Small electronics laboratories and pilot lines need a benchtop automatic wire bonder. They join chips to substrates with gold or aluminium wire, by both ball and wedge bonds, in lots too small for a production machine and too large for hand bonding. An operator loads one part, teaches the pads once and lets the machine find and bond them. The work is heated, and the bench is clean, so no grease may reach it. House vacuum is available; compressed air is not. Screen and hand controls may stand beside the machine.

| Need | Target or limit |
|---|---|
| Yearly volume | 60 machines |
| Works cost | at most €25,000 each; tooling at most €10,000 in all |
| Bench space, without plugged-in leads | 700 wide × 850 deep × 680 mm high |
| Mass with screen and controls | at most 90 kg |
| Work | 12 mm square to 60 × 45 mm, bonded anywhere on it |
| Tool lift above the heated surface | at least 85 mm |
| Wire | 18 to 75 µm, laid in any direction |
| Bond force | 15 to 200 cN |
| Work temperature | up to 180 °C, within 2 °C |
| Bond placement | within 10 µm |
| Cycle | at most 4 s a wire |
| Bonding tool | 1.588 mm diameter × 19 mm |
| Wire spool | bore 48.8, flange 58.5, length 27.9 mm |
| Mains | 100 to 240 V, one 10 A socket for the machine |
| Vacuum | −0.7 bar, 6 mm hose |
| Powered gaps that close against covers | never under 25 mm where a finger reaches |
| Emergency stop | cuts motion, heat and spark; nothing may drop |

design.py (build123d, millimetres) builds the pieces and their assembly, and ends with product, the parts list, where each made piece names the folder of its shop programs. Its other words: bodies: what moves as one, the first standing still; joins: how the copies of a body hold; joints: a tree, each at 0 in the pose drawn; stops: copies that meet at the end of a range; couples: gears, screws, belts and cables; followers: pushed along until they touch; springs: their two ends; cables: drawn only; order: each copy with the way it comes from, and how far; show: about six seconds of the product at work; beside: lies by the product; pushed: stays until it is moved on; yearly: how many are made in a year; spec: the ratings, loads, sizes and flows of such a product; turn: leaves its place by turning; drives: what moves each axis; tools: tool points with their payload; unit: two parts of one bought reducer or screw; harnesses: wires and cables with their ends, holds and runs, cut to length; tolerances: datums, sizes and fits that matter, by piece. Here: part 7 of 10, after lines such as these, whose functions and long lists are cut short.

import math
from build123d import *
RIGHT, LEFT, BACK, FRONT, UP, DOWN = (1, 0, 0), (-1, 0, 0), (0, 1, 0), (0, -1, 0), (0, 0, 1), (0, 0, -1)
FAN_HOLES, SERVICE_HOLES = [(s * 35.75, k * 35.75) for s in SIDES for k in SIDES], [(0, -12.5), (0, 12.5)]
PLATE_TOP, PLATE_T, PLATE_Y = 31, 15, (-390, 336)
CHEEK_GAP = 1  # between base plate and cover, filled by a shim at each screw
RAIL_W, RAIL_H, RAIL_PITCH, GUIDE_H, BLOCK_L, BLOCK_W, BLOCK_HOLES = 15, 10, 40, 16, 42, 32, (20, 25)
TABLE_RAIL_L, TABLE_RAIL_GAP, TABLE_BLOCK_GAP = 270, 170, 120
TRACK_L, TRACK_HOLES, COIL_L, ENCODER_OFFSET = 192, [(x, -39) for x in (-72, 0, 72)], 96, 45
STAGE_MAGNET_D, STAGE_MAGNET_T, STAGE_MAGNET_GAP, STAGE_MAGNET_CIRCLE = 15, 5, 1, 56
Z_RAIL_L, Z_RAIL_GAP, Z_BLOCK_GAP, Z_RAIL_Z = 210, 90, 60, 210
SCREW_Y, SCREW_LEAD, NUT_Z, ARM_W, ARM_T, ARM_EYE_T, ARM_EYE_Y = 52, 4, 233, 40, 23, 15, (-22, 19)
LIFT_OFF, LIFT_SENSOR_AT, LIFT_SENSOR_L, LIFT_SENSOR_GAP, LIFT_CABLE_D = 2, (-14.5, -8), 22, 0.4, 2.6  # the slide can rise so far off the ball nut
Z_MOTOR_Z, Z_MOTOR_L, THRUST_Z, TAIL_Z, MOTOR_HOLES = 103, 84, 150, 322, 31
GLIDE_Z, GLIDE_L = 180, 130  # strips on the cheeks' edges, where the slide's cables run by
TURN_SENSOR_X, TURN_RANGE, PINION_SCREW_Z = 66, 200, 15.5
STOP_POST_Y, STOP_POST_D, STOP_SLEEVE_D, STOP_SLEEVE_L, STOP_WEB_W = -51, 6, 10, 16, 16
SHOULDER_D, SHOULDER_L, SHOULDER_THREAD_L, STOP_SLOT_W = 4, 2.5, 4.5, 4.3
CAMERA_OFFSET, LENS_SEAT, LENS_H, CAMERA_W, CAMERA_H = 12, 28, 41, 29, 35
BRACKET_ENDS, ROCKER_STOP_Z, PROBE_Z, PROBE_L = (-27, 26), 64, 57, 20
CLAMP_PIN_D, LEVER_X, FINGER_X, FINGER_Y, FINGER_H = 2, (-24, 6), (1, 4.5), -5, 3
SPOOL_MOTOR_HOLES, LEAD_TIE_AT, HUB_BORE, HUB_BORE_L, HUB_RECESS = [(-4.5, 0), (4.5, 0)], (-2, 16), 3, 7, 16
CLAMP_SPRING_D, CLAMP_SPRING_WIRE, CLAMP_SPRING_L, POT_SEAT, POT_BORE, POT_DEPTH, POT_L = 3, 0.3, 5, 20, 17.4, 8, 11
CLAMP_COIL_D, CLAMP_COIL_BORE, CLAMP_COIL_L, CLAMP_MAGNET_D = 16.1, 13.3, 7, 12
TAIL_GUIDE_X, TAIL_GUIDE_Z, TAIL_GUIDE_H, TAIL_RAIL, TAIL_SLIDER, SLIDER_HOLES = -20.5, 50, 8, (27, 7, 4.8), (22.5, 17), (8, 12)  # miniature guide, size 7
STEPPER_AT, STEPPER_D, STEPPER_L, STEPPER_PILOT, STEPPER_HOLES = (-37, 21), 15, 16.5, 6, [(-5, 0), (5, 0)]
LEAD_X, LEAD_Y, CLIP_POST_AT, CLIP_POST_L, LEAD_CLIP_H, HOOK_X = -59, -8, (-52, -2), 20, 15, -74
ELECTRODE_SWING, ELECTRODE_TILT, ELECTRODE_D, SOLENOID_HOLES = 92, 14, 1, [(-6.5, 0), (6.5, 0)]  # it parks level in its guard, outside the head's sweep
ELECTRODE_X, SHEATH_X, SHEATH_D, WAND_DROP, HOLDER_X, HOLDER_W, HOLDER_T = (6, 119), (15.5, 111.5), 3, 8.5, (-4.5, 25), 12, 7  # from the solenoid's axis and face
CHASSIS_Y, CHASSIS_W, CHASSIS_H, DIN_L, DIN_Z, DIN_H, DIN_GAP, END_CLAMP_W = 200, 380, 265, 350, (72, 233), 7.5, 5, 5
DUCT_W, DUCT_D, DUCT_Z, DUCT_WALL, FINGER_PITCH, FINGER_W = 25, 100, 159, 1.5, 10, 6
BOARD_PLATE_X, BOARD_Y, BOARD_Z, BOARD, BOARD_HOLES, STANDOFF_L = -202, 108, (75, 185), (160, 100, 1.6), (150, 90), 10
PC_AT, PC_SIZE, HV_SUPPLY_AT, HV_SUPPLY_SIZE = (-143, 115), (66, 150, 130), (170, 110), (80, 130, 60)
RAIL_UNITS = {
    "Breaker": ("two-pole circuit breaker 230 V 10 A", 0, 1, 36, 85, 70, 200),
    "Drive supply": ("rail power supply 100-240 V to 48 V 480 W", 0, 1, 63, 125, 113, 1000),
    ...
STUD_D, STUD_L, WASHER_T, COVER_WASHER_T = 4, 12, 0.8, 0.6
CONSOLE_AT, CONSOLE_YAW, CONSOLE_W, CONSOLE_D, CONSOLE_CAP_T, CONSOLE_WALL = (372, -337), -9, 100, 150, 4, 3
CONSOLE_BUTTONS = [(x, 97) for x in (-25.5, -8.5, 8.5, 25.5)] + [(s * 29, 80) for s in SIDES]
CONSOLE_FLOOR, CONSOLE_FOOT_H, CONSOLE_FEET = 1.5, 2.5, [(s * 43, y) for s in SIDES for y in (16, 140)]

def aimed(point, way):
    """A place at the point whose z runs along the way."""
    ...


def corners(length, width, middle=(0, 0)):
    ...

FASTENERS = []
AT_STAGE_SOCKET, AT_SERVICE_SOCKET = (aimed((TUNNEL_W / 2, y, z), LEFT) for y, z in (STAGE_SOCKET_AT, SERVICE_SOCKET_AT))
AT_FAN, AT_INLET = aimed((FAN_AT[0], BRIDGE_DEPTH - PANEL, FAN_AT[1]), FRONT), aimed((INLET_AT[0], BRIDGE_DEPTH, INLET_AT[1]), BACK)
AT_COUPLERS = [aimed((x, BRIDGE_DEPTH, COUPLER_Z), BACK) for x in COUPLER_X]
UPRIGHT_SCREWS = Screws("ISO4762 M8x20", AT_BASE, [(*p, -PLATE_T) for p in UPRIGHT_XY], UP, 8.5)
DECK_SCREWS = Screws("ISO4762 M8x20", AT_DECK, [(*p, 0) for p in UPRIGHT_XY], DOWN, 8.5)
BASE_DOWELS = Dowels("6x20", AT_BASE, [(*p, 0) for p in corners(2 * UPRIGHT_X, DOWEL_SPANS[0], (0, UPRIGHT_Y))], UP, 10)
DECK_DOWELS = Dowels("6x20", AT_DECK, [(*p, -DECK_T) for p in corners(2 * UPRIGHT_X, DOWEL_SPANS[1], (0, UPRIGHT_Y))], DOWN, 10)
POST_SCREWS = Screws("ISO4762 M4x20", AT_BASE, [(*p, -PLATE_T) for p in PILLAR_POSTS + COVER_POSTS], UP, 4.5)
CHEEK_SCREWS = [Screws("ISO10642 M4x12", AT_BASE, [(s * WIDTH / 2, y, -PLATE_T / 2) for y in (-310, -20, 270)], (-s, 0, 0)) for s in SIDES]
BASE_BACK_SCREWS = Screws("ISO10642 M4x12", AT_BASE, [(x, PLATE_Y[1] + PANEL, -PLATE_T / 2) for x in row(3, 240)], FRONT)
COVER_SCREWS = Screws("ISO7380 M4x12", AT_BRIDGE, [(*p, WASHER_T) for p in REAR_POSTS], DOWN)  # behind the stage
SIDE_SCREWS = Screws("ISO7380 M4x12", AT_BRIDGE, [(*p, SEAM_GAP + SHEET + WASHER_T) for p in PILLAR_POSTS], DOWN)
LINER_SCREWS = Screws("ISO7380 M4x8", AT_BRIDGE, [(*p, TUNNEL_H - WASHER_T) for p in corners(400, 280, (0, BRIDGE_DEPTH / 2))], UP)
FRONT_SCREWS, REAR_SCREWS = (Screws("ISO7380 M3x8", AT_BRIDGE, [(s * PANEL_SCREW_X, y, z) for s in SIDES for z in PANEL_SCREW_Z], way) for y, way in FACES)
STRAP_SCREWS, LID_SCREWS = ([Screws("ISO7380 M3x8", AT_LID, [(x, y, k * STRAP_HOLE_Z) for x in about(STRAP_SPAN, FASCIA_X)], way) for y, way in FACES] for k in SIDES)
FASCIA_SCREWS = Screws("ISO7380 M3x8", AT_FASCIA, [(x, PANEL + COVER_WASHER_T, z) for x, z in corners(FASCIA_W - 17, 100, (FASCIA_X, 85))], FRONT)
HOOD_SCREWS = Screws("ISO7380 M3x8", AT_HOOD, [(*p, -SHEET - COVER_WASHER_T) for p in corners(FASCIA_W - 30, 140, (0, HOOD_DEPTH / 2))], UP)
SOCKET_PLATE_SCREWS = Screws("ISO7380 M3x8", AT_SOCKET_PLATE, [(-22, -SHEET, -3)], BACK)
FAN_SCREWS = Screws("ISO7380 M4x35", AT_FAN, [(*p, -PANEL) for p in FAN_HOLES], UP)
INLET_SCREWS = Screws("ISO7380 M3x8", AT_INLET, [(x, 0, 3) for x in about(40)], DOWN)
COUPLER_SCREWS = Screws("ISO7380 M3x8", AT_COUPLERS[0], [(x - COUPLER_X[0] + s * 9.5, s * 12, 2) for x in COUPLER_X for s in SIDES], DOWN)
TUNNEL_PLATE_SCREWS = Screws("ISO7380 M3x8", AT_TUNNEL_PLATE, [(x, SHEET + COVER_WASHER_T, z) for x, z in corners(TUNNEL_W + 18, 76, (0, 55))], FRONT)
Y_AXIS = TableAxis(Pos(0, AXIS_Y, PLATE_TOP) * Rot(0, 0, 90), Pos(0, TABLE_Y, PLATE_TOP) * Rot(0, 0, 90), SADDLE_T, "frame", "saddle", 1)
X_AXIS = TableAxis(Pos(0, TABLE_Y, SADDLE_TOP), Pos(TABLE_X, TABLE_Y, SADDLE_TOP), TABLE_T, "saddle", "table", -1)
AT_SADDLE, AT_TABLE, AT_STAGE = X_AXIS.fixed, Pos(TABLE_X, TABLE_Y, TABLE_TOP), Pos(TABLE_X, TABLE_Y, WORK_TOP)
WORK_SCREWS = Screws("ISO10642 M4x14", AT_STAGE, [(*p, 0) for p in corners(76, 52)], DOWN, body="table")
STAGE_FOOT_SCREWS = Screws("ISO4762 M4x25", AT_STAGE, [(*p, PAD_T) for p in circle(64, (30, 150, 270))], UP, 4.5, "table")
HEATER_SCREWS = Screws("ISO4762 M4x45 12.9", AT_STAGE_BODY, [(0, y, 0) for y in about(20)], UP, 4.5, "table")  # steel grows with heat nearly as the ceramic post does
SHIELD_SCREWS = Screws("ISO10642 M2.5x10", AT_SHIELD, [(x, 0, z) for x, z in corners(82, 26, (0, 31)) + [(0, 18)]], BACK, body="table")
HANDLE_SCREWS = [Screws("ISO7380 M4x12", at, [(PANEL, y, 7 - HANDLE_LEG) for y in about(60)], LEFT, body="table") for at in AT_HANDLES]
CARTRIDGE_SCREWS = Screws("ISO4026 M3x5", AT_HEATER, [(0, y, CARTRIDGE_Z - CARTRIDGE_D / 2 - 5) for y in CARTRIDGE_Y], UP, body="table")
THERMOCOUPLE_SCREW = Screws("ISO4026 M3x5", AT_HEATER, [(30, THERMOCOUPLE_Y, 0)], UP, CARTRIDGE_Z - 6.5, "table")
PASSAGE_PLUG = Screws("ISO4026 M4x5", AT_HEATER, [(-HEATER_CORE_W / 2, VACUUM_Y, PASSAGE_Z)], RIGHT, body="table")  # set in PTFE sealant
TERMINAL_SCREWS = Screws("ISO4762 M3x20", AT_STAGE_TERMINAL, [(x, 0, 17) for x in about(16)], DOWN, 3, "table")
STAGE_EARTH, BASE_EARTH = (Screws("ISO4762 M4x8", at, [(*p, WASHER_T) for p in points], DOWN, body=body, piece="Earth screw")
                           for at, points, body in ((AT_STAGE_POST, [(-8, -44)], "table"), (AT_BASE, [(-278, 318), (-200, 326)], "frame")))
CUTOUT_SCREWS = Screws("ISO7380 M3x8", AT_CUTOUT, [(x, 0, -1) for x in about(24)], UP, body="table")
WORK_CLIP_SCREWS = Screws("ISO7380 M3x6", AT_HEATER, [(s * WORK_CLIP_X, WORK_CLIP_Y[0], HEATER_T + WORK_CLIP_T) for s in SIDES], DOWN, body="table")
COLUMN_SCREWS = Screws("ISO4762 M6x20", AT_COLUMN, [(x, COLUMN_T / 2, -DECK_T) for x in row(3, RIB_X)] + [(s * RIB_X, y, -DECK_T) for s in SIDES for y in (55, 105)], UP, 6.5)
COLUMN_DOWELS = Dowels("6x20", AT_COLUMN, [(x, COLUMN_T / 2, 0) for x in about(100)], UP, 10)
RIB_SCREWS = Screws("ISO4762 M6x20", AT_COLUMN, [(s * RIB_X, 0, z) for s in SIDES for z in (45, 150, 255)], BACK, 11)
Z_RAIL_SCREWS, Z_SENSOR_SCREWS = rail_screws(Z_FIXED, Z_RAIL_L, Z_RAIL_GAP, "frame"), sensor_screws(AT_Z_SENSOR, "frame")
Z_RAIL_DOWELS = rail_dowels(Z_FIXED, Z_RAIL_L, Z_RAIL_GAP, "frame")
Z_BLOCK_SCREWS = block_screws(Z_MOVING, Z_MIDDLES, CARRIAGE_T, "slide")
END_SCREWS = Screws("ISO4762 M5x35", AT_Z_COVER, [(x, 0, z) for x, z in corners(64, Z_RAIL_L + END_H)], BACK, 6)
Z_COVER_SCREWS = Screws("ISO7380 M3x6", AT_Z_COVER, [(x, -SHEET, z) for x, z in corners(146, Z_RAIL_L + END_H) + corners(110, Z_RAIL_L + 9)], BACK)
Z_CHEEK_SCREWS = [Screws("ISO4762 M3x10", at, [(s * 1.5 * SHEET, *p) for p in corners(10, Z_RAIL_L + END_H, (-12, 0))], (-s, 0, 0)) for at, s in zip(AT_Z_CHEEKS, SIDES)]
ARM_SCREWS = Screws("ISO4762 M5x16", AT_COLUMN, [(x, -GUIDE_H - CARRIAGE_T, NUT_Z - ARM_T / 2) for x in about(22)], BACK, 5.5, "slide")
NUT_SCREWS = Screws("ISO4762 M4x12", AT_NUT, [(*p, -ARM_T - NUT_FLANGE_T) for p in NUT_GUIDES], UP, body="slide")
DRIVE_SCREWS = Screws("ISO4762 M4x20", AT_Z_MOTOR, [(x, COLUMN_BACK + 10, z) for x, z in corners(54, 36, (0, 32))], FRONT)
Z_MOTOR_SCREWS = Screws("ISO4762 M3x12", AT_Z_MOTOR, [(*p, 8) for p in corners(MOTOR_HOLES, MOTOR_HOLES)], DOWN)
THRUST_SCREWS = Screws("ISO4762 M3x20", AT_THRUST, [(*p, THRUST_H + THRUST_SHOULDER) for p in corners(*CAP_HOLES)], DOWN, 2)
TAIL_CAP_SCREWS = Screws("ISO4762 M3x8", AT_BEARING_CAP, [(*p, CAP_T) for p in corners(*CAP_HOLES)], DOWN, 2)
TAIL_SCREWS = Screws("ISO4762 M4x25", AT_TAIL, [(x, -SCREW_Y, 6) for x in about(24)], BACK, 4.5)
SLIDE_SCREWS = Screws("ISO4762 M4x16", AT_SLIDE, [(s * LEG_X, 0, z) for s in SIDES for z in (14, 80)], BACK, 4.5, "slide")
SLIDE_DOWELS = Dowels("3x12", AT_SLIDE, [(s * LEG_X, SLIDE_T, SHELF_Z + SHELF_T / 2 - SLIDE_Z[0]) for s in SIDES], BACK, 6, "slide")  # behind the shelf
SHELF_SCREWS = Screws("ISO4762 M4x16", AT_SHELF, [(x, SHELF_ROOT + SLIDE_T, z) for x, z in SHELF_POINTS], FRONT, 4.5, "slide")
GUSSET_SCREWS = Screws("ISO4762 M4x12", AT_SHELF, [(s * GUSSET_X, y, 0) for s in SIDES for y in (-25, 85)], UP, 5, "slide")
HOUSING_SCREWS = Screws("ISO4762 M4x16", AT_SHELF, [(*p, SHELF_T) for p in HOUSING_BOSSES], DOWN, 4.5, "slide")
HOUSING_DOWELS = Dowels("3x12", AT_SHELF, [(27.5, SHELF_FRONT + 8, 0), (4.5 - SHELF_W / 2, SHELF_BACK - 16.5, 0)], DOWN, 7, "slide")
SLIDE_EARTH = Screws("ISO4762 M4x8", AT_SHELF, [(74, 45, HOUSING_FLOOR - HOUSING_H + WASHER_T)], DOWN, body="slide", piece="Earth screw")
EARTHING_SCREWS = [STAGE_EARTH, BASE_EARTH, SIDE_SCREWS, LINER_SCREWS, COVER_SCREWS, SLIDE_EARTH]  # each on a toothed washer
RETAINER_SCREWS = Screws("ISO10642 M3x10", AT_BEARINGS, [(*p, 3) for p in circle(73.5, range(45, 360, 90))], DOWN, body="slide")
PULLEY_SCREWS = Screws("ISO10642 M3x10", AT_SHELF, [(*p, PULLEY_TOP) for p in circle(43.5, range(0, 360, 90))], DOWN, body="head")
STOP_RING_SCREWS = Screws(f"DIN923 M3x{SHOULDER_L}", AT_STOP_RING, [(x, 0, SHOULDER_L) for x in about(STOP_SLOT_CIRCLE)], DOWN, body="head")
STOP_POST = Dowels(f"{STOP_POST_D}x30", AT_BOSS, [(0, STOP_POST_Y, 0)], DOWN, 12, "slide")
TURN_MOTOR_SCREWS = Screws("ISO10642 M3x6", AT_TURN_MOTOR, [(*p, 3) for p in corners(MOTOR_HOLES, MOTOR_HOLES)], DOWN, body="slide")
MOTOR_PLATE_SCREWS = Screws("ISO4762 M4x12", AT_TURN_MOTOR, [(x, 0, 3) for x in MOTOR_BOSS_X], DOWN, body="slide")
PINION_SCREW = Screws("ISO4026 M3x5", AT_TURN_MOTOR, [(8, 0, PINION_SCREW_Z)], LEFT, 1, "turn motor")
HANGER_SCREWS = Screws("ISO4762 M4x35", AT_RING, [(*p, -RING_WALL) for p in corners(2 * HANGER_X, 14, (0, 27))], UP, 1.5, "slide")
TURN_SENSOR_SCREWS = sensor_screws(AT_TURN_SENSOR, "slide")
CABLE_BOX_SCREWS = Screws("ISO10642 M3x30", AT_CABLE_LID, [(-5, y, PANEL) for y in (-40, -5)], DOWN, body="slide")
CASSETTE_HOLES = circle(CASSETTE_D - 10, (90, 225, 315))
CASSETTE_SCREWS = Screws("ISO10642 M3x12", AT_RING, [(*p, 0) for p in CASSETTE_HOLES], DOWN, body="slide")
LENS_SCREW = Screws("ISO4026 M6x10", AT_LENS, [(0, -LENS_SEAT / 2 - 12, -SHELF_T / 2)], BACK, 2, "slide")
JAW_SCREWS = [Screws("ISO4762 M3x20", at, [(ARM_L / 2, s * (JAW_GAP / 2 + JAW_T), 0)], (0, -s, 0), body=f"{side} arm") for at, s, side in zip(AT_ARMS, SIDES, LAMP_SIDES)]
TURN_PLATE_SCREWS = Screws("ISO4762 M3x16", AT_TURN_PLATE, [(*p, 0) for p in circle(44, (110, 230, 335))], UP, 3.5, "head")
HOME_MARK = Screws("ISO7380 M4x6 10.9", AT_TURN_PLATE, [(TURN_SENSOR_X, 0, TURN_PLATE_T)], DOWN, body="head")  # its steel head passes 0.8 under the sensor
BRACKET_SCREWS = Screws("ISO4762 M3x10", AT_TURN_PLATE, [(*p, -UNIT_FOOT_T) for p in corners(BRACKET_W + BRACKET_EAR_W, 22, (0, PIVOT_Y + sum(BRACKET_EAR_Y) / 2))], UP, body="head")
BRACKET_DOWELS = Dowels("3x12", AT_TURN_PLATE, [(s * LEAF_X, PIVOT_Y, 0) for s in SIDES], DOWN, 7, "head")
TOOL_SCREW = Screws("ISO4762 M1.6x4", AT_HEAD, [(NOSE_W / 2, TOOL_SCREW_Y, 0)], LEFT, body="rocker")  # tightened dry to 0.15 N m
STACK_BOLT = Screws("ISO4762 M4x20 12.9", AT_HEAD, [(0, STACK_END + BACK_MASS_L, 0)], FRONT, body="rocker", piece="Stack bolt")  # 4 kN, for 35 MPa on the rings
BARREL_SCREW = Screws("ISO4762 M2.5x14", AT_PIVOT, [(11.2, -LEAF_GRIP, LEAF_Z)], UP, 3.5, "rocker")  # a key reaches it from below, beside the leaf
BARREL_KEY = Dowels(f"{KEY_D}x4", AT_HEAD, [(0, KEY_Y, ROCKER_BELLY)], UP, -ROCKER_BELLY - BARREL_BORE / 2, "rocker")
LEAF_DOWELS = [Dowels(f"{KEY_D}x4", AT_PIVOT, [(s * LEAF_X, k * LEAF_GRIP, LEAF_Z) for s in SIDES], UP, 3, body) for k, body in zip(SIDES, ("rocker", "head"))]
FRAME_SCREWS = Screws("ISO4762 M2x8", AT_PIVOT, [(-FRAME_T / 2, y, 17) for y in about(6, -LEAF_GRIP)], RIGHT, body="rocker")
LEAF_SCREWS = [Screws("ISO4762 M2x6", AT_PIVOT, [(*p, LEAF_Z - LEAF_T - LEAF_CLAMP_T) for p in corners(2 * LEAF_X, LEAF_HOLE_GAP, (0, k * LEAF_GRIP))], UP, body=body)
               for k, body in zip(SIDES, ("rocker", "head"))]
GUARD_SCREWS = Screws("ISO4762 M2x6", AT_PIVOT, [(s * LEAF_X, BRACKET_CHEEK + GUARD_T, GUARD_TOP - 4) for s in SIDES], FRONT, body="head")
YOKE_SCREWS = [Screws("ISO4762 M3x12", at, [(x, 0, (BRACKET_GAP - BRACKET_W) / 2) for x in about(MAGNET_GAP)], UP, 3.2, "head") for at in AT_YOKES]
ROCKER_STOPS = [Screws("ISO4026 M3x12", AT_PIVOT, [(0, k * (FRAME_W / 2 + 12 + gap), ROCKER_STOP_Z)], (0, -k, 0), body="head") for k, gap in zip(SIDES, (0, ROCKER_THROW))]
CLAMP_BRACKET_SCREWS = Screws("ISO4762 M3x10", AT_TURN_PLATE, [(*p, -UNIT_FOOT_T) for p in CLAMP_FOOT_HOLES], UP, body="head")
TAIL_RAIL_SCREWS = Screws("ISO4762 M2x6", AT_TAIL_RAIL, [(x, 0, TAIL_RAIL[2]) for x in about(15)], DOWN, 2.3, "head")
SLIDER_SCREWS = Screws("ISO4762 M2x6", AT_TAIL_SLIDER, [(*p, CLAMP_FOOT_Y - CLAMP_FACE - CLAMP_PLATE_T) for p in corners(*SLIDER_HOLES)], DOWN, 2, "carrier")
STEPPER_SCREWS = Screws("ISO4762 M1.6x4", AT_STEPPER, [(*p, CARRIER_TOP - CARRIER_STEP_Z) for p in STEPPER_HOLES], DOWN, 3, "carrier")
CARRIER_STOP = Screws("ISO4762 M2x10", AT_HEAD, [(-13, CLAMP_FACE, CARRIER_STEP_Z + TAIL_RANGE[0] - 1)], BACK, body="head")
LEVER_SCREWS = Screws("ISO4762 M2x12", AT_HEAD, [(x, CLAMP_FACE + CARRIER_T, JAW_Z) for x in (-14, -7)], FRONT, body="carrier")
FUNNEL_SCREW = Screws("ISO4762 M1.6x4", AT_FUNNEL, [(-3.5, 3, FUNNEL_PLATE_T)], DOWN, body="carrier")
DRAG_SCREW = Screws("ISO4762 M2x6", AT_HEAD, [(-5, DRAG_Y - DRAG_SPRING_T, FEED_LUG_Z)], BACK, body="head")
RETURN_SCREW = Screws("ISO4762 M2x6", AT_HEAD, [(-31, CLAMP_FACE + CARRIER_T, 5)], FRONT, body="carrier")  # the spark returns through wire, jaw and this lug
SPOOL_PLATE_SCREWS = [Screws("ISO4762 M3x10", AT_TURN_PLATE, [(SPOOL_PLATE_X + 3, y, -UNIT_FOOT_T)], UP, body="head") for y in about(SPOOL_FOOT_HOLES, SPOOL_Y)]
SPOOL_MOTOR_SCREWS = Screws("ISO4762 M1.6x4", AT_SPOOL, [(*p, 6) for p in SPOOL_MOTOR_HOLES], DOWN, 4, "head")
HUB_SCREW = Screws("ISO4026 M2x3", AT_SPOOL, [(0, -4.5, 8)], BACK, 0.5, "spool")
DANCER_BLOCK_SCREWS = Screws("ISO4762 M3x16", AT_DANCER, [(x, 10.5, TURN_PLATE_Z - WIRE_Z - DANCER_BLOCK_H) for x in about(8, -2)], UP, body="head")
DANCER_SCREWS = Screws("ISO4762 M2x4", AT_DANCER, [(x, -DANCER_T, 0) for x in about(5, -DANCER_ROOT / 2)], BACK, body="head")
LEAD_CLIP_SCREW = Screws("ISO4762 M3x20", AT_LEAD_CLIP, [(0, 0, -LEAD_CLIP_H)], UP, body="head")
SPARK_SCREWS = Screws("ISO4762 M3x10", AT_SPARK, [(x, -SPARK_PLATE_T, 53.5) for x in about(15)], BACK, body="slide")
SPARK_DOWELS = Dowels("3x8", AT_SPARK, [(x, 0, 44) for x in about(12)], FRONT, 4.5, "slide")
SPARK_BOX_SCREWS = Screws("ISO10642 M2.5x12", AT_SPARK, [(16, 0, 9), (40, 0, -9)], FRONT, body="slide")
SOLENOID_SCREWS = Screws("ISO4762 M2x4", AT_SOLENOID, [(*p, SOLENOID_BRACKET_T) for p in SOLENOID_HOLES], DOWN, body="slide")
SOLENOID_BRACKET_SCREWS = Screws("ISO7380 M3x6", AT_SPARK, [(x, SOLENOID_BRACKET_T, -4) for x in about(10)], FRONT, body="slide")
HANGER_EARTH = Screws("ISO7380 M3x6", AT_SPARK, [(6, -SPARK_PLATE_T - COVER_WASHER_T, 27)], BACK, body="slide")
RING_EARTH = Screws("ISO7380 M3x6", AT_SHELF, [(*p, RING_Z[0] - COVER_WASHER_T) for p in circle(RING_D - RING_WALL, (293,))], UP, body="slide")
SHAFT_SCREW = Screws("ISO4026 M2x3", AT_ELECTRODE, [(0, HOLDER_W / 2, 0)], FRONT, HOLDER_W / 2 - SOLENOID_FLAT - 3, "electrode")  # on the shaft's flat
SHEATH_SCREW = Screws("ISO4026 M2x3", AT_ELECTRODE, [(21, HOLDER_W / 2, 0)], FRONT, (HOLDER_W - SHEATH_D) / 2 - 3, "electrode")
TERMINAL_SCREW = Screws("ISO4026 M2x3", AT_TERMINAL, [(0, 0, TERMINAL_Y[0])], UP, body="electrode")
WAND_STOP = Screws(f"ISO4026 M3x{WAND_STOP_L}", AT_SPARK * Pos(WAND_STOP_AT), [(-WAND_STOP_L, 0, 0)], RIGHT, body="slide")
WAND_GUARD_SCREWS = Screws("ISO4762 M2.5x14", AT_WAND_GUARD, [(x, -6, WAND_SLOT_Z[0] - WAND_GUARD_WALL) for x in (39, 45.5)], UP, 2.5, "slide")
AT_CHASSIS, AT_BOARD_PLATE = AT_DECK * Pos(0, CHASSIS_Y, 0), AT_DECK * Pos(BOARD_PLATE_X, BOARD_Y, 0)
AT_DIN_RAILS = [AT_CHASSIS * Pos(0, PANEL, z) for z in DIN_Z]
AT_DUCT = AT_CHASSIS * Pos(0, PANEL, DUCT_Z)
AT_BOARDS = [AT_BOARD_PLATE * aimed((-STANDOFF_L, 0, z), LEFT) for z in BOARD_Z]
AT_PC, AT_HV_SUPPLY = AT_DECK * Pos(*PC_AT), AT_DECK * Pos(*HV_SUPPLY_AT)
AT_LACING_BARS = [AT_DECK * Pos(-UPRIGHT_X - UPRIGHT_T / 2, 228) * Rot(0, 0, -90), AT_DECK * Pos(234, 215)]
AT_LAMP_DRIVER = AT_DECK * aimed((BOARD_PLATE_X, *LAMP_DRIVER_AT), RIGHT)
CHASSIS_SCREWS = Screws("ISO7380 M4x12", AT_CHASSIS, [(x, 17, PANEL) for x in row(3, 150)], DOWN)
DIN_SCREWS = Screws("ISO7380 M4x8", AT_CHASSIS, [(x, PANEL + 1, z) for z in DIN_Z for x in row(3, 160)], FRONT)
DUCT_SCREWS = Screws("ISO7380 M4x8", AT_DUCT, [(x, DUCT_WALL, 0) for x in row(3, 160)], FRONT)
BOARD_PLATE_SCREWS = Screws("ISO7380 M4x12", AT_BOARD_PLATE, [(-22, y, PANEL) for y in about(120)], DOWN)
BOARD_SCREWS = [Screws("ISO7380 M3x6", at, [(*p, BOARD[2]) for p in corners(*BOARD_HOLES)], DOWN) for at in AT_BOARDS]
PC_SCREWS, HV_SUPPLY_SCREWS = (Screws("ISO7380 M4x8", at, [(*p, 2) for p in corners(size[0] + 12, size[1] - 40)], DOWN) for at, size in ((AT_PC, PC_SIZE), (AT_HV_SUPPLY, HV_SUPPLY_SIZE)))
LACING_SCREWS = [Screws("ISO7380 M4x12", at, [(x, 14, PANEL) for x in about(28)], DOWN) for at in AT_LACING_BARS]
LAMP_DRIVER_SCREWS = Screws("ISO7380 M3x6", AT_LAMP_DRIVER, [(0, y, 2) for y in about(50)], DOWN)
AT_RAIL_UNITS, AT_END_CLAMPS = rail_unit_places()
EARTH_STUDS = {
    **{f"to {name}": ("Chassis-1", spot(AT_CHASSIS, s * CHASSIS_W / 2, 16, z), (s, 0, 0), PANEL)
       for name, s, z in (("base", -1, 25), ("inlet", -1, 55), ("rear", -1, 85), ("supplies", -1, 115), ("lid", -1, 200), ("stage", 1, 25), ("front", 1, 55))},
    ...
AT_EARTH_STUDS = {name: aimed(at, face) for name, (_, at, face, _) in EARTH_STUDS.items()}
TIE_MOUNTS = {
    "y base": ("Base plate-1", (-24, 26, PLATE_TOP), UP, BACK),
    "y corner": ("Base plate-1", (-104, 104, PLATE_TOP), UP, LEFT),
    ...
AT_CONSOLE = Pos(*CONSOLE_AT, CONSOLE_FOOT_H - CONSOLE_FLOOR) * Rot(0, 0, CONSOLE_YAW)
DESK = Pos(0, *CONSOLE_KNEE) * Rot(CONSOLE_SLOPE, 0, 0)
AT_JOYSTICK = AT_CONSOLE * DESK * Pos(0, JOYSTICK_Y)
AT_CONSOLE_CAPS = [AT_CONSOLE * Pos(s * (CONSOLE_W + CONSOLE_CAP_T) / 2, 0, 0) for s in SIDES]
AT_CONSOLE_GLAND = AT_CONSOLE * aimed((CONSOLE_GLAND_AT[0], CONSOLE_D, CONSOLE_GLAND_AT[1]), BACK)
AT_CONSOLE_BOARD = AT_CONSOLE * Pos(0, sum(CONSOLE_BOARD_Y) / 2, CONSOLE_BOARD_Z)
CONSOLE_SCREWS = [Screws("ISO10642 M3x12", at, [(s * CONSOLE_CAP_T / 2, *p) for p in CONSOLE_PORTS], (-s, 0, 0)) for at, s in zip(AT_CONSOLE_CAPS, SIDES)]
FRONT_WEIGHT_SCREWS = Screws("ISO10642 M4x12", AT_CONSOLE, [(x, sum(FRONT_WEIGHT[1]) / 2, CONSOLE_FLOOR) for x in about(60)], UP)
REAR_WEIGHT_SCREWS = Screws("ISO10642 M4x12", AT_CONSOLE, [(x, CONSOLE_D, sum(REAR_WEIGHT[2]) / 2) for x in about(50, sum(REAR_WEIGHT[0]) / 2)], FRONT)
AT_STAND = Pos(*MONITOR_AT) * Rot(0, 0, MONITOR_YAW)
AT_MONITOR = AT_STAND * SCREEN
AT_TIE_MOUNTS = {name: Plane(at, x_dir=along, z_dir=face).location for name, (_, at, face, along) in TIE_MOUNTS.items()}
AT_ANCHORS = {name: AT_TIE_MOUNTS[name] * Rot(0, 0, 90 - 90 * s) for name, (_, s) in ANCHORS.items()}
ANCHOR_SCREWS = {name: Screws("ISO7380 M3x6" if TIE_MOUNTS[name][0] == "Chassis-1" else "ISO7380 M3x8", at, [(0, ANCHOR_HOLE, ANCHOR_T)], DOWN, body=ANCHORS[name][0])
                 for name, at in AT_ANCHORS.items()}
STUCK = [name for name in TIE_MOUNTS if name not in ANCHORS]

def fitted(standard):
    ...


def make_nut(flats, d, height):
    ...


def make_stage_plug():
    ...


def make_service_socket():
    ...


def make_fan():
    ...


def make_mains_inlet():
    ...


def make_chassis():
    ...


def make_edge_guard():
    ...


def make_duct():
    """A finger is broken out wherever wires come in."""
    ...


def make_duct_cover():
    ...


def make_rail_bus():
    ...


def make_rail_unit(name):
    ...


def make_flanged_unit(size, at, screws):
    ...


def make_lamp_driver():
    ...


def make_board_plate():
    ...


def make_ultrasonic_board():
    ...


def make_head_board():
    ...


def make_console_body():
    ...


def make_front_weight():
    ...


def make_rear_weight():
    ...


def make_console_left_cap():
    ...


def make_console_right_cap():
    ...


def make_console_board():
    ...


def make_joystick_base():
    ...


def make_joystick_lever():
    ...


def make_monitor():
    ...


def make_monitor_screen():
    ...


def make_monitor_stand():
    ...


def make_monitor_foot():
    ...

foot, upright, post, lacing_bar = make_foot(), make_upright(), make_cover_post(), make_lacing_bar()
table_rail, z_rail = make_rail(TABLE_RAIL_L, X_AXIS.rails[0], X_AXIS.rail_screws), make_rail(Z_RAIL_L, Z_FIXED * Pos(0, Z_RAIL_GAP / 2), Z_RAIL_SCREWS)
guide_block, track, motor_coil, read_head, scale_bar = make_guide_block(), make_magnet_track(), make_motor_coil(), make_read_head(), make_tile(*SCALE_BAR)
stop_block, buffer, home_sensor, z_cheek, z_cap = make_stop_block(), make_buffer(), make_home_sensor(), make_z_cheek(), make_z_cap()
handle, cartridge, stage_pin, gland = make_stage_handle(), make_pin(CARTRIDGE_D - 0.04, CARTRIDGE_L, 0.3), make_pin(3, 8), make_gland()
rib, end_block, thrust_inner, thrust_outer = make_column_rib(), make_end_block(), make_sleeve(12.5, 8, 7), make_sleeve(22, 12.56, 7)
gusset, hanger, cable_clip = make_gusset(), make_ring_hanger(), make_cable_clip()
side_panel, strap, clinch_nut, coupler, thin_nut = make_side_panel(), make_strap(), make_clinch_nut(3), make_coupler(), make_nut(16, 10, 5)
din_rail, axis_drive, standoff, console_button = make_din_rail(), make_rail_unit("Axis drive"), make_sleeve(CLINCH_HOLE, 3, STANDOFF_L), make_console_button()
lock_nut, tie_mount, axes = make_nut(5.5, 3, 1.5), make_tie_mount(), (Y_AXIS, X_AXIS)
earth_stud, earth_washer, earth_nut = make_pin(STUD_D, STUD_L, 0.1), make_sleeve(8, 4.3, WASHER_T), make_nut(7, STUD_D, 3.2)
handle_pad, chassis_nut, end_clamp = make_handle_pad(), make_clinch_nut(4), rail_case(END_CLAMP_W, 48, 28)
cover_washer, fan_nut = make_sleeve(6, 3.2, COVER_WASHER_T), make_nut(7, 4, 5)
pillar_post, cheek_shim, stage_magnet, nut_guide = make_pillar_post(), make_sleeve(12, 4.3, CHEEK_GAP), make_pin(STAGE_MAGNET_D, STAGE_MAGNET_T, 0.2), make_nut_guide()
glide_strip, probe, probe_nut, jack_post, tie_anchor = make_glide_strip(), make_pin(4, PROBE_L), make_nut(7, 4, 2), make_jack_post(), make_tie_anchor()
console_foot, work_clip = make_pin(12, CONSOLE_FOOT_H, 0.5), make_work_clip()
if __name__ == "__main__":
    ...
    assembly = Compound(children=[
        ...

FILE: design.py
        AT_STAGE_SOCKET * Pos(0, 0, 2) * make_stage_plug(),  # Stage plug-1
        AT_SERVICE_SOCKET * make_service_socket(),  # Service socket-1
        *[AT_SERVICE_SOCKET * Pos(*p) * jack_post for p in SERVICE_HOLES],  # Jack post
        AT_FAN * make_fan(),  # Fan-1
        *[AT_FAN * Pos(*p, 25) * fan_nut for p in FAN_HOLES],  # Fan nut
        AT_INLET * make_mains_inlet(),  # Mains inlet-1
        *[at * coupler for at in AT_COUPLERS[1:]],  # Coupler
        AT_COUPLERS[0] * coupler,  # Video coupler-1

        AT_CHASSIS * make_chassis(),  # Chassis-1
        *[aimed((at.position.X, CHASSIS_Y, at.position.Z), FRONT) * chassis_nut for at in DIN_SCREWS.places + DUCT_SCREWS.places],  # Chassis nut
        *[at * din_rail for at in AT_DIN_RAILS],  # DIN rail
        *[at * end_clamp for at in AT_END_CLAMPS],  # End clamp
        AT_DIN_RAILS[1] * make_rail_bus(),  # Rail bus-1
        AT_DUCT * make_duct(),  # Duct-1
        AT_DUCT * Pos(0, DUCT_D, 0) * make_duct_cover(),  # Duct cover-1
        AT_DUCT * make_edge_guard(),  # Edge guard-1
        *[AT_EARTH_STUDS[name] * Pos(0, 0, -stud[3]) * earth_stud for name, stud in EARTH_STUDS.items()],  # Earth stud
        *[at * earth_washer for at in AT_EARTH_STUDS.values()],  # Earth washer
        *[at * Pos(0, 0, -WASHER_T) * earth_washer for screws in EARTHING_SCREWS for at in screws.places],  # Earth washer
        *[at * Pos(0, 0, -COVER_WASHER_T) * cover_washer for screws in (FASCIA_SCREWS, HOOD_SCREWS, HANGER_EARTH, RING_EARTH, TUNNEL_PLATE_SCREWS) for at in screws.places],  # Cover washer
        *[at * Pos(0, 0, WASHER_T) * earth_nut for at in AT_EARTH_STUDS.values()],  # Earth nut
        AT_RAIL_UNITS["Breaker"][0] * make_rail_unit("Breaker"),  # Breaker-1
        AT_RAIL_UNITS["Drive supply"][0] * make_rail_unit("Drive supply"),  # Drive supply-1
        AT_RAIL_UNITS["Control supply"][0] * make_rail_unit("Control supply"),  # Control supply-1
        AT_RAIL_UNITS["Safety relay"][0] * make_rail_unit("Safety relay"),  # Safety relay-1
        AT_RAIL_UNITS["Contactor"][0] * make_rail_unit("Contactor"),  # Contactor-1
        AT_RAIL_UNITS["Heater relay"][0] * make_rail_unit("Heater relay"),  # Heater relay-1
        AT_RAIL_UNITS["Terminal block"][0] * make_rail_unit("Terminal block"),  # Terminal block-1
        *[at * axis_drive for at in AT_RAIL_UNITS["Axis drive"]],  # Axis drive
        AT_RAIL_UNITS["Fuse block"][0] * make_rail_unit("Fuse block"),  # Fuse block-1
        AT_RAIL_UNITS["Motion controller"][0] * make_rail_unit("Motion controller"),  # Motion controller-1
        AT_RAIL_UNITS["Heater controller"][0] * make_rail_unit("Heater controller"),  # Heater controller-1
        AT_RAIL_UNITS["Switched block"][0] * make_rail_unit("Switched block"),  # Switched block-1
        AT_PC * make_flanged_unit(PC_SIZE, AT_PC, PC_SCREWS),  # Computer-1
        AT_HV_SUPPLY * make_flanged_unit(HV_SUPPLY_SIZE, AT_HV_SUPPLY, HV_SUPPLY_SCREWS),  # Spark supply-1
        AT_BOARD_PLATE * make_board_plate(),  # Board plate-1
        *[at * Pos(*p, -STANDOFF_L) * standoff for at in AT_BOARDS for p in corners(*BOARD_HOLES)],  # Standoff
        AT_BOARDS[0] * make_ultrasonic_board(),  # Ultrasonic board-1
        AT_BOARDS[1] * make_head_board(),  # Head board-1
        AT_LAMP_DRIVER * make_lamp_driver(),  # Lamp driver-1
        *[AT_TIE_MOUNTS[name] * tie_mount for name in STUCK],  # Tie mount
        *[at * tie_anchor for at in AT_ANCHORS.values()],  # Tie anchor
        *[at * lacing_bar for at in AT_LACING_BARS],  # Lacing bar

        AT_CONSOLE * make_console_body(),  # Console body-1
        AT_CONSOLE * make_front_weight(),  # Front weight-1
        AT_CONSOLE * make_rear_weight(),  # Rear weight-1
        *[AT_CONSOLE * aimed((*p, CONSOLE_FLOOR), DOWN) * console_foot for p in CONSOLE_FEET],  # Console foot

        AT_CONSOLE_CAPS[0] * make_console_left_cap(),  # Console left cap-1
        AT_CONSOLE_CAPS[1] * make_console_right_cap(),  # Console right cap-1
        AT_JOYSTICK * make_joystick_base(),  # Joystick base-1
        AT_JOYSTICK * Pos(0, 0, 4) * make_joystick_lever(),  # Joystick lever-1
        AT_JOYSTICK * aimed((0, 0, -CONSOLE_WALL), DOWN) * make_nut(32, 28, 4),  # Joystick nut-1
        *[AT_CONSOLE * DESK * Pos(*p) * console_button for p in CONSOLE_BUTTONS],  # Console button
        AT_CONSOLE_BOARD * make_console_board(),  # Console board-1
        AT_CONSOLE_GLAND * gland,  # Gland-2
        AT_MONITOR * make_monitor(),  # Monitor-1
        AT_MONITOR * make_monitor_screen(),  # Monitor screen-1
        AT_STAND * make_monitor_stand(),  # Monitor stand-1
        AT_STAND * make_monitor_foot(),  # Monitor foot-1

        *fitted("ISO4762 M1.6x4"),  # Cap screw M1.6x4
        *fitted("ISO4762 M2x4"),  # Cap screw M2x4
        *fitted("ISO4762 M2x6"),  # Cap screw M2x6
        *fitted("ISO4762 M2x8"),  # Cap screw M2x8
        *fitted("ISO4762 M2x10"),  # Cap screw M2x10
        *fitted("ISO4762 M2x12"),  # Cap screw M2x12
        *fitted("ISO4762 M2.5x14"),  # Cap screw M2.5x14
        *fitted("ISO4762 M3x8"),  # Cap screw M3x8
        *fitted("ISO4762 M3x10"),  # Cap screw M3x10
        *fitted("ISO4762 M3x12"),  # Cap screw M3x12
        *fitted("ISO4762 M3x16"),  # Cap screw M3x16
        *fitted("ISO4762 M3x20"),  # Cap screw M3x20
        *fitted("ISO4762 M4x8"),  # Earth screw
        *fitted("ISO4762 M4x12"),  # Cap screw M4x12
        *fitted("ISO4762 M4x16"),  # Cap screw M4x16
        *fitted("ISO4762 M4x20"),  # Cap screw M4x20
        *fitted("ISO4762 M4x20 12.9"),  # Stack bolt
        *fitted("ISO4762 M4x25"),  # Cap screw M4x25
        *fitted("ISO4762 M4x35"),  # Cap screw M4x35
        *fitted("ISO4762 M4x45 12.9"),  # Cap screw M4x45
        *fitted("ISO4762 M5x16"),  # Cap screw M5x16
        *fitted("ISO4762 M5x35"),  # Cap screw M5x35
        *fitted("ISO4762 M6x20"),  # Cap screw M6x20
        *fitted("ISO4762 M8x20"),  # Cap screw M8x20
        *fitted("ISO7380 M3x6"),  # Button screw M3x6
        *fitted("ISO7380 M3x8"),  # Button screw M3x8
        *fitted("ISO7380 M4x6 10.9"),  # Button screw M4x6
        *fitted("ISO7380 M4x8"),  # Button screw M4x8
        *fitted("ISO7380 M4x12"),  # Button screw M4x12
        *fitted("ISO7380 M4x35"),  # Button screw M4x35
        *fitted("ISO10642 M2.5x10"),  # Flat screw M2.5x10
        *fitted("ISO10642 M2.5x12"),  # Flat screw M2.5x12
        *fitted("ISO10642 M3x6"),  # Flat screw M3x6
        *fitted("ISO10642 M3x10"),  # Flat screw M3x10
        *fitted("ISO10642 M3x12"),  # Flat screw M3x12
        *fitted("ISO10642 M3x30"),  # Flat screw M3x30
        *fitted("ISO10642 M4x12"),  # Flat screw M4x12
        *fitted("ISO10642 M4x14"),  # Flat screw M4x14
        *fitted("ISO4026 M2x3"),  # Set screw M2x3
        *fitted("ISO4026 M3x5"),  # Set screw M3x5
        *fitted("ISO4026 M3x12"),  # Set screw M3x12
        *fitted("ISO4026 M4x5"),  # Set screw M4x5
        *fitted("ISO4026 M6x10"),  # Set screw M6x10
        *fitted("ISO2338 2x4"),  # Dowel 2x4
        *fitted("ISO2338 3x8"),  # Dowel 3x8
        *fitted("ISO2338 3x12"),  # Dowel 3x12
        *fitted("ISO2338 6x20"),  # Dowel 6x20
        *fitted("ISO2338 6x30"),  # Dowel 6x30
    ])

# ---------------------------------------------------------------- product

ALU, ALU_PLATE, ALU_SHEET, ALU_HARD = "aluminium 6061-T6", "aluminium tooling plate", "aluminium 5052-H32", "aluminium 7075-T6"
STAINLESS, STEEL = "stainless steel 304", "mild steel S235"
GREY, BLUE, BLACK, WHITE, BRIGHT = "#cfcfcc paint", "#14559c paint", "#232527 paint", "#f1f1ee plastic", "aluminium"
BLACK_ANODISED = "#232527 anodised"

MADE = [
    (ALU_PLATE, BRIGHT, "Base plate, Upright, Deck, Saddle, Table plate, Riser"),
    (ALU_PLATE, BLACK, "Column, Column rib"),
    (ALU, BRIGHT, "Cover post, Pillar post, Stop block, Stage foot, Stage neck, Nut arm, Drive bracket, Bearing cap, Tail block, Bearing retainer, Head pulley, "
                  "Motor plate, Turning plate, Head bracket, Spool plate, Spool hub, Dancer block"),
    (ALU, "#8b8d8e anodised", "Spark hanger, Lamp body"),
    (ALU, "nickel", "Slide plate, Shelf, Gusset, Heater plate"),
    (ALU, BLACK_ANODISED, "End block, Carriage, Rotary housing, Ring hanger, Guard ring"),
    (ALU, "#7d826f anodised", "Clamp bracket, Clamp carrier"),
    (ALU, "#efefec paint", "Stage body"),
    (ALU, BLUE, "Fascia"),
    (ALU_HARD, BRIGHT, "Rocker, Fixed lever, Moving lever"),
    ("aluminium 6063-T6", "#d9d9d7 paint", "Console body"),
    (ALU_SHEET, GREY, "Base cover, Base back, Left cheek, Right cheek, Front panel, Rear panel, Side panel, Tunnel liner, Tunnel plate, Lid, Lid left front, Lid right front, Lid back"),
    (ALU_SHEET, BLUE, "Hood, Hood front, Hood back"),
    (ALU_SHEET, BLACK_ANODISED, "Z cover, Z cheek, Z cap"),
    (ALU_SHEET, BRIGHT, "Stage handle, Cable box lid, Probe target, Spool disc, Chassis, Board plate, Lacing bar"),
    (ALU_SHEET, "#8e9194 paint", "Socket plate"),
    ("stainless steel 430", "stainless steel", "Work plate"),
    (STAINLESS, "stainless steel", "Vacuum pipe, Thrust spacer, Thrust plate, Nut guide, Rotary shaft, Inner spacer, Outer spacer, Stop ring, Leaf clamp, Stack guard, Funnel plate, Solenoid bracket"),
    (STAINLESS, "chrome", "Arm jaw"),
    ("stainless spring steel 301", "stainless steel", "Leaf, Drag spring, Dancer, Lead hook, Clamp spring, Work clip"),
    (STEEL, "zinc steel", "Strap, Yoke, Clamp pot, Front weight, Rear weight"),
    ("titanium grade 5", "titanium", "Horn, Back mass"),
    ("tungsten", "steel", "Electrode"),
    ("copper", "copper", "Electrode foil"),
    ("copper winding", "copper", "Force coil, Clamp coil"),
    ("G10 laminate", "#b9bd8f plastic", "Coil frame"),
    ("phenolic laminate", "black plastic", "Stage insulator, Handle pad"),
    ("ceramic machinable", WHITE, "Stage post"),
    ("PTFE", WHITE, "Stage shield, Lead clip"),
    ("acetal (POM)", WHITE, "Spark box"),
    ("acetal (POM)", "black plastic", "Cable box, Console left cap, Console right cap"),
    ("PEEK", "#b8a888 plastic", "Electrode holder, Dancer shoe"),
    ("brass C360", "brass", "Electrode terminal"),
    ("PC", "clear", "Wand guard"),
    ("borosilicate glass 3.3", "clear", "Feed tube"),
    ("rubber EPDM", "black rubber", "Cable grommet"),
    ("FR4", "green plastic", "Ultrasonic board, Head board, Console board"),
]


def thread(male, d, pitch, low, high, *points):
    return [{"male": male, "d": d, "pitch": pitch, "from": [*p, low], "to": [*p, high]} for p in points or [(0, 0)]]


def bought(name, finish, grams=None, threads=None):
    return {key: value for key, value in (("bought", name), ("finish", finish), ("grams", grams), ("threads", threads)) if value}


TABLE_GUIDE, Z_GUIDE = (f"miniature linear guide size 15, rail {length} with two blocks" for length in (TABLE_RAIL_L, Z_RAIL_L))
LINEAR_MOTOR = "ironless linear motor 48 V, 35 N, 85 N peak"
BALL_SCREW = f"ground ball screw 12 x {SCREW_LEAD} with flange nut"
THRUST_BEARING = "angular contact ball bearing 708, 8 x 22 x 7, matched for a light preload"
Z_MOTOR = "servo motor NEMA 17, 48 V 25 W, 0.08 N m at 3 A, with encoder and 48 V spring brake"
TURN_MOTOR = "flat stepper motor NEMA 17, 0.9 degree, 1.2 A 0.12 N m"
TURN_BEARING = "angular contact ball bearing 71810, 50 x 65 x 7, matched for a light preload"
CASSETTE = "coiled flat-cable rotary connector, 18 ways 1 A, two turns each way, bore 60, with five PicoBlade sockets on its hub"
TAIL_GUIDE = f"miniature linear guide size 7, rail {TAIL_RAIL[0]} with one block"
TAIL_MOTOR = "stepper motor 15 mm, 24 steps, 0.25 A 1.6 W, with lead screw M3 x 0.5 and flanged nut"
SPOOL_MOTOR = "micro gear motor 12 x 10, 6 V 0.5 W, 30 rpm"
SOLENOID = "rotary solenoid 19 x 13, 24 V 4 W, 95 degrees, with ball bearings and return spring"
PROBE = "inductive distance sensor M4 x 20 with its electronics built in, 24 V, 0 to 10 V over 1.2 mm"
STOP_SWITCH = "emergency stop switch 22 mm, two break contacts, twist release"
DIMMER = "knob potentiometer 10k"
JOYSTICK = "two-axis Hall joystick 5 V, spring centred"
MONITOR = "touch monitor 23.8 inch with stand and torque hinge, 100-240 V 20 W, HDMI and USB"
BLOCK_THREADS = thread(False, 3, 0.5, GUIDE_H, GUIDE_H - 4, *corners(*BLOCK_HOLES))
MOTOR_THREADS = thread(False, 3, 0.5, 0, -5, *corners(MOTOR_HOLES, MOTOR_HOLES))

PIECES = {
    **{name: {"folder": name.lower().replace(" ", "_"), "material": material, "finish": finish} for material, finish, names in MADE for name in names.split(", ")},
    **{s.piece: bought(s.standard, "blackened steel" if s.standard == FRONT_SCREWS.standard or s.standard.endswith(".9") else "stainless steel") for s in FASTENERS},
    **{name: bought(unit[0], "#9a9da0 plastic", unit[-1]) for name, unit in RAIL_UNITS.items()},
    "Foot": bought("damping foot 40 x 16 with M8 stud", "black rubber", 45, thread(True, 8, 1.25, PLATE_TOP - PLATE_T, PLATE_TOP - 1)),
    "Cheek shim": bought(f"shim washer 4.3 x 12, about {CHEEK_GAP} thick, chosen to suit", "stainless steel", 0.8),
    "Table rail": bought(TABLE_GUIDE, "steel", 280),
    "Table block": bought(TABLE_GUIDE, "steel", 59, BLOCK_THREADS),
    "Z rail": bought(Z_GUIDE, "steel", 220),
    "Z block": bought(Z_GUIDE, "steel", 59, BLOCK_THREADS),
    "Motor coil": bought(LINEAR_MOTOR, "black plastic", 90),
    "Magnet track": bought(LINEAR_MOTOR, "nickel", 720, thread(False, 4, 0.7, GUIDE_H, 6, *TRACK_HOLES)),
    "Read head": bought("optical read head 5 V, 0.1 um", "dark grey paint", 12),
    "Scale": bought("glass scale 120 x 12 x 4, 20 um pitch", "brass", 15),
    "Buffer": bought("rubber buffer 8 x 8 with M3 stud", "black rubber", 1, thread(True, 3, 0.5, 0, -6)),
    "Home sensor": bought("inductive sensor 8 x 8 x 40, 24 V, range 1.5 at the side", "#2b3340 plastic", 12),
    "Turn sensor": bought("inductive sensor 8 x 8 x 40, 24 V, range 1.5 at the end", "#2b3340 plastic", 12),
    "Stage pad": bought("self-adhesive flexible ferrite magnet 118 x 80 x 1.5", "black rubber", 32),
    "Stage magnet": bought(f"MAGNET {STAGE_MAGNET_D}x{STAGE_MAGNET_T}", "nickel"),
    "Cartridge": bought("cartridge heater 6.5 x 60, 48 V 100 W", "stainless steel", 11),
    "Thermocouple": bought("sheathed thermocouple type K, 3 x 30", "stainless steel", 2),
    "Cutout": bought("ceramic thermal cut-out 250 C, 48 V DC 6 A", WHITE, 8),
    "Stage terminal": bought("ceramic terminal block, 5 ways 10 A, two of them in type K alloys", WHITE, 22),
    "Stage pin": bought("ISO2338 3x8", "steel"),
    "Pipe fitting": bought("stainless compression fitting M5 for 3 mm tube, with copper sealing ring", "stainless steel", 4, thread(True, 5, 0.8, 0, 5)),
    "Vacuum nipple": bought("push-in bulkhead coupling M8 x 1, 6 to 3 mm, FKM seals", "chrome", 18, thread(True, 8, 1, 0, -8)),
    "Gland": bought("cable gland M10 x 1 for 5 mm", "black plastic", 3, thread(True, 10, 1, 0, -6)),
    "Substrate": {**bought("alumina substrate 66 x 50 with chip", "#f3f2dc plastic", 8), "prop": True},
    "Ball screw": bought(BALL_SCREW, "steel", 155, thread(True, 8, 1, -3, -11)),
    "Ball nut": bought(BALL_SCREW, "steel", 90),
    "Lift sensor": bought(f"inductive sensor M4 x {LIFT_SENSOR_L}, 24 V, flush, range 0.8, normally open", "stainless steel", 2, thread(True, 4, 0.5, LIFT_SENSOR_L, 0)),
    "Glide strip": bought(f"self-adhesive polyethylene edge angle, {GLIDE_L} long", "black plastic", 2),
    "Thrust bearing inner": bought(THRUST_BEARING, "steel", 4),
    "Thrust bearing outer": bought(THRUST_BEARING, "steel", 8),
    "Tail bearing inner": bought("BEARING 626", "steel"),
    "Tail bearing outer": bought("BEARING 626", "steel"),
    "Thrust nut": bought("ISO4035 M8x1", "steel"),
    "Z motor case": bought(Z_MOTOR, "black paint", 560, MOTOR_THREADS),
    "Z motor shaft": bought(Z_MOTOR, "steel", 5),
    "Coupling": bought("bellows clamp coupling 19 x 24, 5 to 6", BRIGHT, 15),
    "Turn bearing inner": bought(TURN_BEARING, "steel", 20),
    "Turn bearing outer": bought(TURN_BEARING, "steel", 32),
    STOP_RING_SCREWS.piece: bought("slotted shoulder screw DIN 923, M3 x 2.5", "stainless steel", 0.9, thread(True, 3, 0.5, -SHOULDER_L, -SHOULDER_L - SHOULDER_THREAD_L)),
    "Stop sleeve": {**bought(f"polyurethane buffer sleeve {STOP_SLEEVE_D} x {STOP_POST_D} x {STOP_SLEEVE_L}, 90 Shore A", "black rubber", 1), "material": "rubber PU"},
    "Belt": bought("toothed belt 2 mm pitch, 288 x 6", "black rubber", 3),
    "Motor pulley": bought("toothed pulley 2 mm pitch, 20 teeth, bore 5", BRIGHT, 5, [{"male": False, "d": 3, "pitch": 0.5, "from": [8, 0, PINION_SCREW_Z], "to": [2.5, 0, PINION_SCREW_Z]}]),
    "Turn motor case": bought(TURN_MOTOR, "black paint", 135, MOTOR_THREADS),
    "Turn motor shaft": bought(TURN_MOTOR, "steel", 5),
    "Cassette": bought(CASSETTE, "black plastic", 40, thread(False, 3, 0.5, 0, -7, *CASSETTE_HOLES)),
    "Cassette hub": bought(CASSETTE, "black plastic", 20),
    "Cable bush": bought("rubber cable bush for a hole of 11, bore 7", "black rubber", 0.3),
    "Tie mount": bought("self-adhesive cable tie mount 12 x 12", "black plastic", 0.4),
    "Tie anchor": bought("screw-on cable tie mount 12 x 20, for M3", "black plastic", 0.7),
    "Lens": bought("C-mount macro lens, working distance 215", "black paint", 70, thread(True, 25.4, 0.794, LENS_H, LENS_H + 4)),
    "Camera": bought("USB camera 29 x 29 x 35, 5 V 3 W", "#1d1f21 paint", 55, thread(False, 25.4, 0.794, 0, 6)),
    "Camera plug": bought("moulded micro USB plug", "#35589e plastic", 3),
    "Cable clip": bought("self-adhesive twin cable clip 5 mm", "#b9bbbd plastic", 1),
    "Ball stud": bought("ball stud 10 mm, M4", "chrome", 7, thread(True, 4, 0.7, 0, -5)),
    "Wing nut": bought("DIN315 M3", "chrome"),
    "Lamp LED": bought("LED spot module with lens, 3 V 3 W", "clear", 4),
    "Lamp boot": bought("bend relief M8 x 1 for 5 mm", "black plastic", 3, thread(True, 8, 1, 0, -6)),
    "Piezo ring": bought("piezo ring PZT-8, 13 x 5 x 1.5", "#c9bf8f plastic", 1.3),
    "Stack sleeve": {**bought("PTFE insulating sleeve 4.9 x 4.1", WHITE), "material": "PTFE"},
    "Lead sleeve": {**bought("silicone cable sleeve 3.2 x 1.5 x 12", "black rubber"), "material": "silicone"},
    "Capillary": bought("alumina bonding capillary 1.588 x 19", WHITE, 0.1),
    "Force magnet": bought("NdFeB block magnet 18 x 12 x 4", "nickel", 6.5),
    **{name: bought(PROBE, "stainless steel", 2, thread(True, 4, 0.5, PROBE_L, 0)) for name in ("Touchdown probe", "Slack probe")},
    "Probe nut": bought("ISO4035 M4x0.5", "stainless steel"),
    "Lock nut": bought("ISO4035 M3", "stainless steel"),
    "Jewel": {**bought("lapped tungsten carbide jaw 3 x 3 x 0.5, set in silver epoxy", "steel"), "material": "tungsten carbide"},
    "Drag glass": bought("polished glass plate 6 x 6 x 1", "clear", 0.1),
    "Drag pad": {**bought("self-adhesive felt pad 5 x 3.3", WHITE, 0.02), "material": "felt"},
    "Tail rail": bought(TAIL_GUIDE, "steel", 6),
    "Tail slider": bought(TAIL_GUIDE, "steel", 10, thread(False, 2, 0.4, TAIL_GUIDE_H, TAIL_GUIDE_H - 2.5, *corners(*SLIDER_HOLES))),
    "Tail motor": bought(TAIL_MOTOR, "#3a3d38 paint", 11, thread(False, 1.6, 0.35, 0, -2.6, *STEPPER_HOLES)),
    "Tail screw": bought(TAIL_MOTOR, "stainless steel", 1.3),
    "Tail nut": bought(TAIL_MOTOR, "bronze", 1.4),
    "Wire funnel": bought("polished alumina wire guide 3.5 x 3.5, bore 0.3", WHITE, 0.1),
    "Clamp pin": bought(f"ISO2338 {CLAMP_PIN_D}x12", "steel"),

    "Clamp magnet": bought(f"MAGNET {CLAMP_MAGNET_D}x{POT_DEPTH}", "nickel"),
    "Spool motor": bought(SPOOL_MOTOR, "steel", 9, thread(False, 1.6, 0.35, 0, -2.6, *SPOOL_MOTOR_HOLES)),
    "Spool shaft": bought(SPOOL_MOTOR, "steel", 1),
    "Spool screw": bought("flat knurled thumb screw M3 x 25", "stainless steel", 3.5, thread(True, 3, 0.5, 0, -25)),
    "Spool": bought("two-inch spool of gold bonding wire 75 um", "#8f8878 paint", 15),
    "Clip post": bought("hexagon spacer M3 x 20, male and female", "brass", 4, thread(False, 3, 0.5, 0, 7) + thread(True, 3, 0.5, CLIP_POST_L, CLIP_POST_L + 6)),
    "Lead seal": {**bought("silicone wire seal for a 4 cavity, 6 long, bore 1", WHITE), "material": "silicone"},
    "Lead bush": {**bought("snap-in PTFE feed-through bush 3 x 6, bore 1.2", WHITE), "material": "PTFE"},
    "Solenoid": bought(SOLENOID, "zinc steel", 22, thread(False, 2, 0.4, 0, -4, *SOLENOID_HOLES)),
    "Solenoid shaft": bought(SOLENOID, "steel", 1.2),
    "Electrode sheath": {**bought(f"glass-epoxy tube 3 x 1.1 x {SHEATH_X[1] - SHEATH_X[0]:g}", "#c9c6bd plastic", 1.1), "material": "G10 laminate"},
    "Spark socket": bought("flanged high-voltage socket 5 kV with earth and two signal pins", "black plastic", 5, thread(True, 10, 0.75, 0, -8) + thread(True, 8, 0.75, 4, 10)),
    "Spark plug": bought("straight high-voltage plug 5 kV with earth and two signal pins", "#55585a paint", 9, thread(False, 8, 0.75, 0, 7)),
    "HV socket": bought("high-voltage panel socket 5 kV with earth and two signal pins", "nickel", 10, thread(True, 10, 0.75, 0, -20) + thread(True, 8, 0.75, 3, 9)),
    "HV plug": bought("angled high-voltage plug 5 kV with earth and two signal pins", "black plastic", 14, thread(False, 8, 0.75, 0, 7)),
    "Clinch nut": bought("CLINCH M3", "zinc steel"),
    "Standoff": bought(f"STANDOFF M3x{STANDOFF_L}", "zinc steel"),
    "Stop switch": bought(STOP_SWITCH, "#e2b322 plastic", 35, thread(True, 22, 1.5, 0, -14)),
    "Stop button": bought(STOP_SWITCH, "#c8142d plastic", 12),
    "Stop nut": bought("panel nut M22 x 1.5", "black plastic", 2, thread(False, 22, 1.5, 0, 6)),
    "Dimmer": bought(DIMMER, "#3a3a3a plastic", 4, thread(True, 10, 0.75, 0, -14)),
    "Dimmer knob": bought(DIMMER, BRIGHT, 4),
    "Thin nut": bought("ISO4035 M10x0.75", "nickel"),
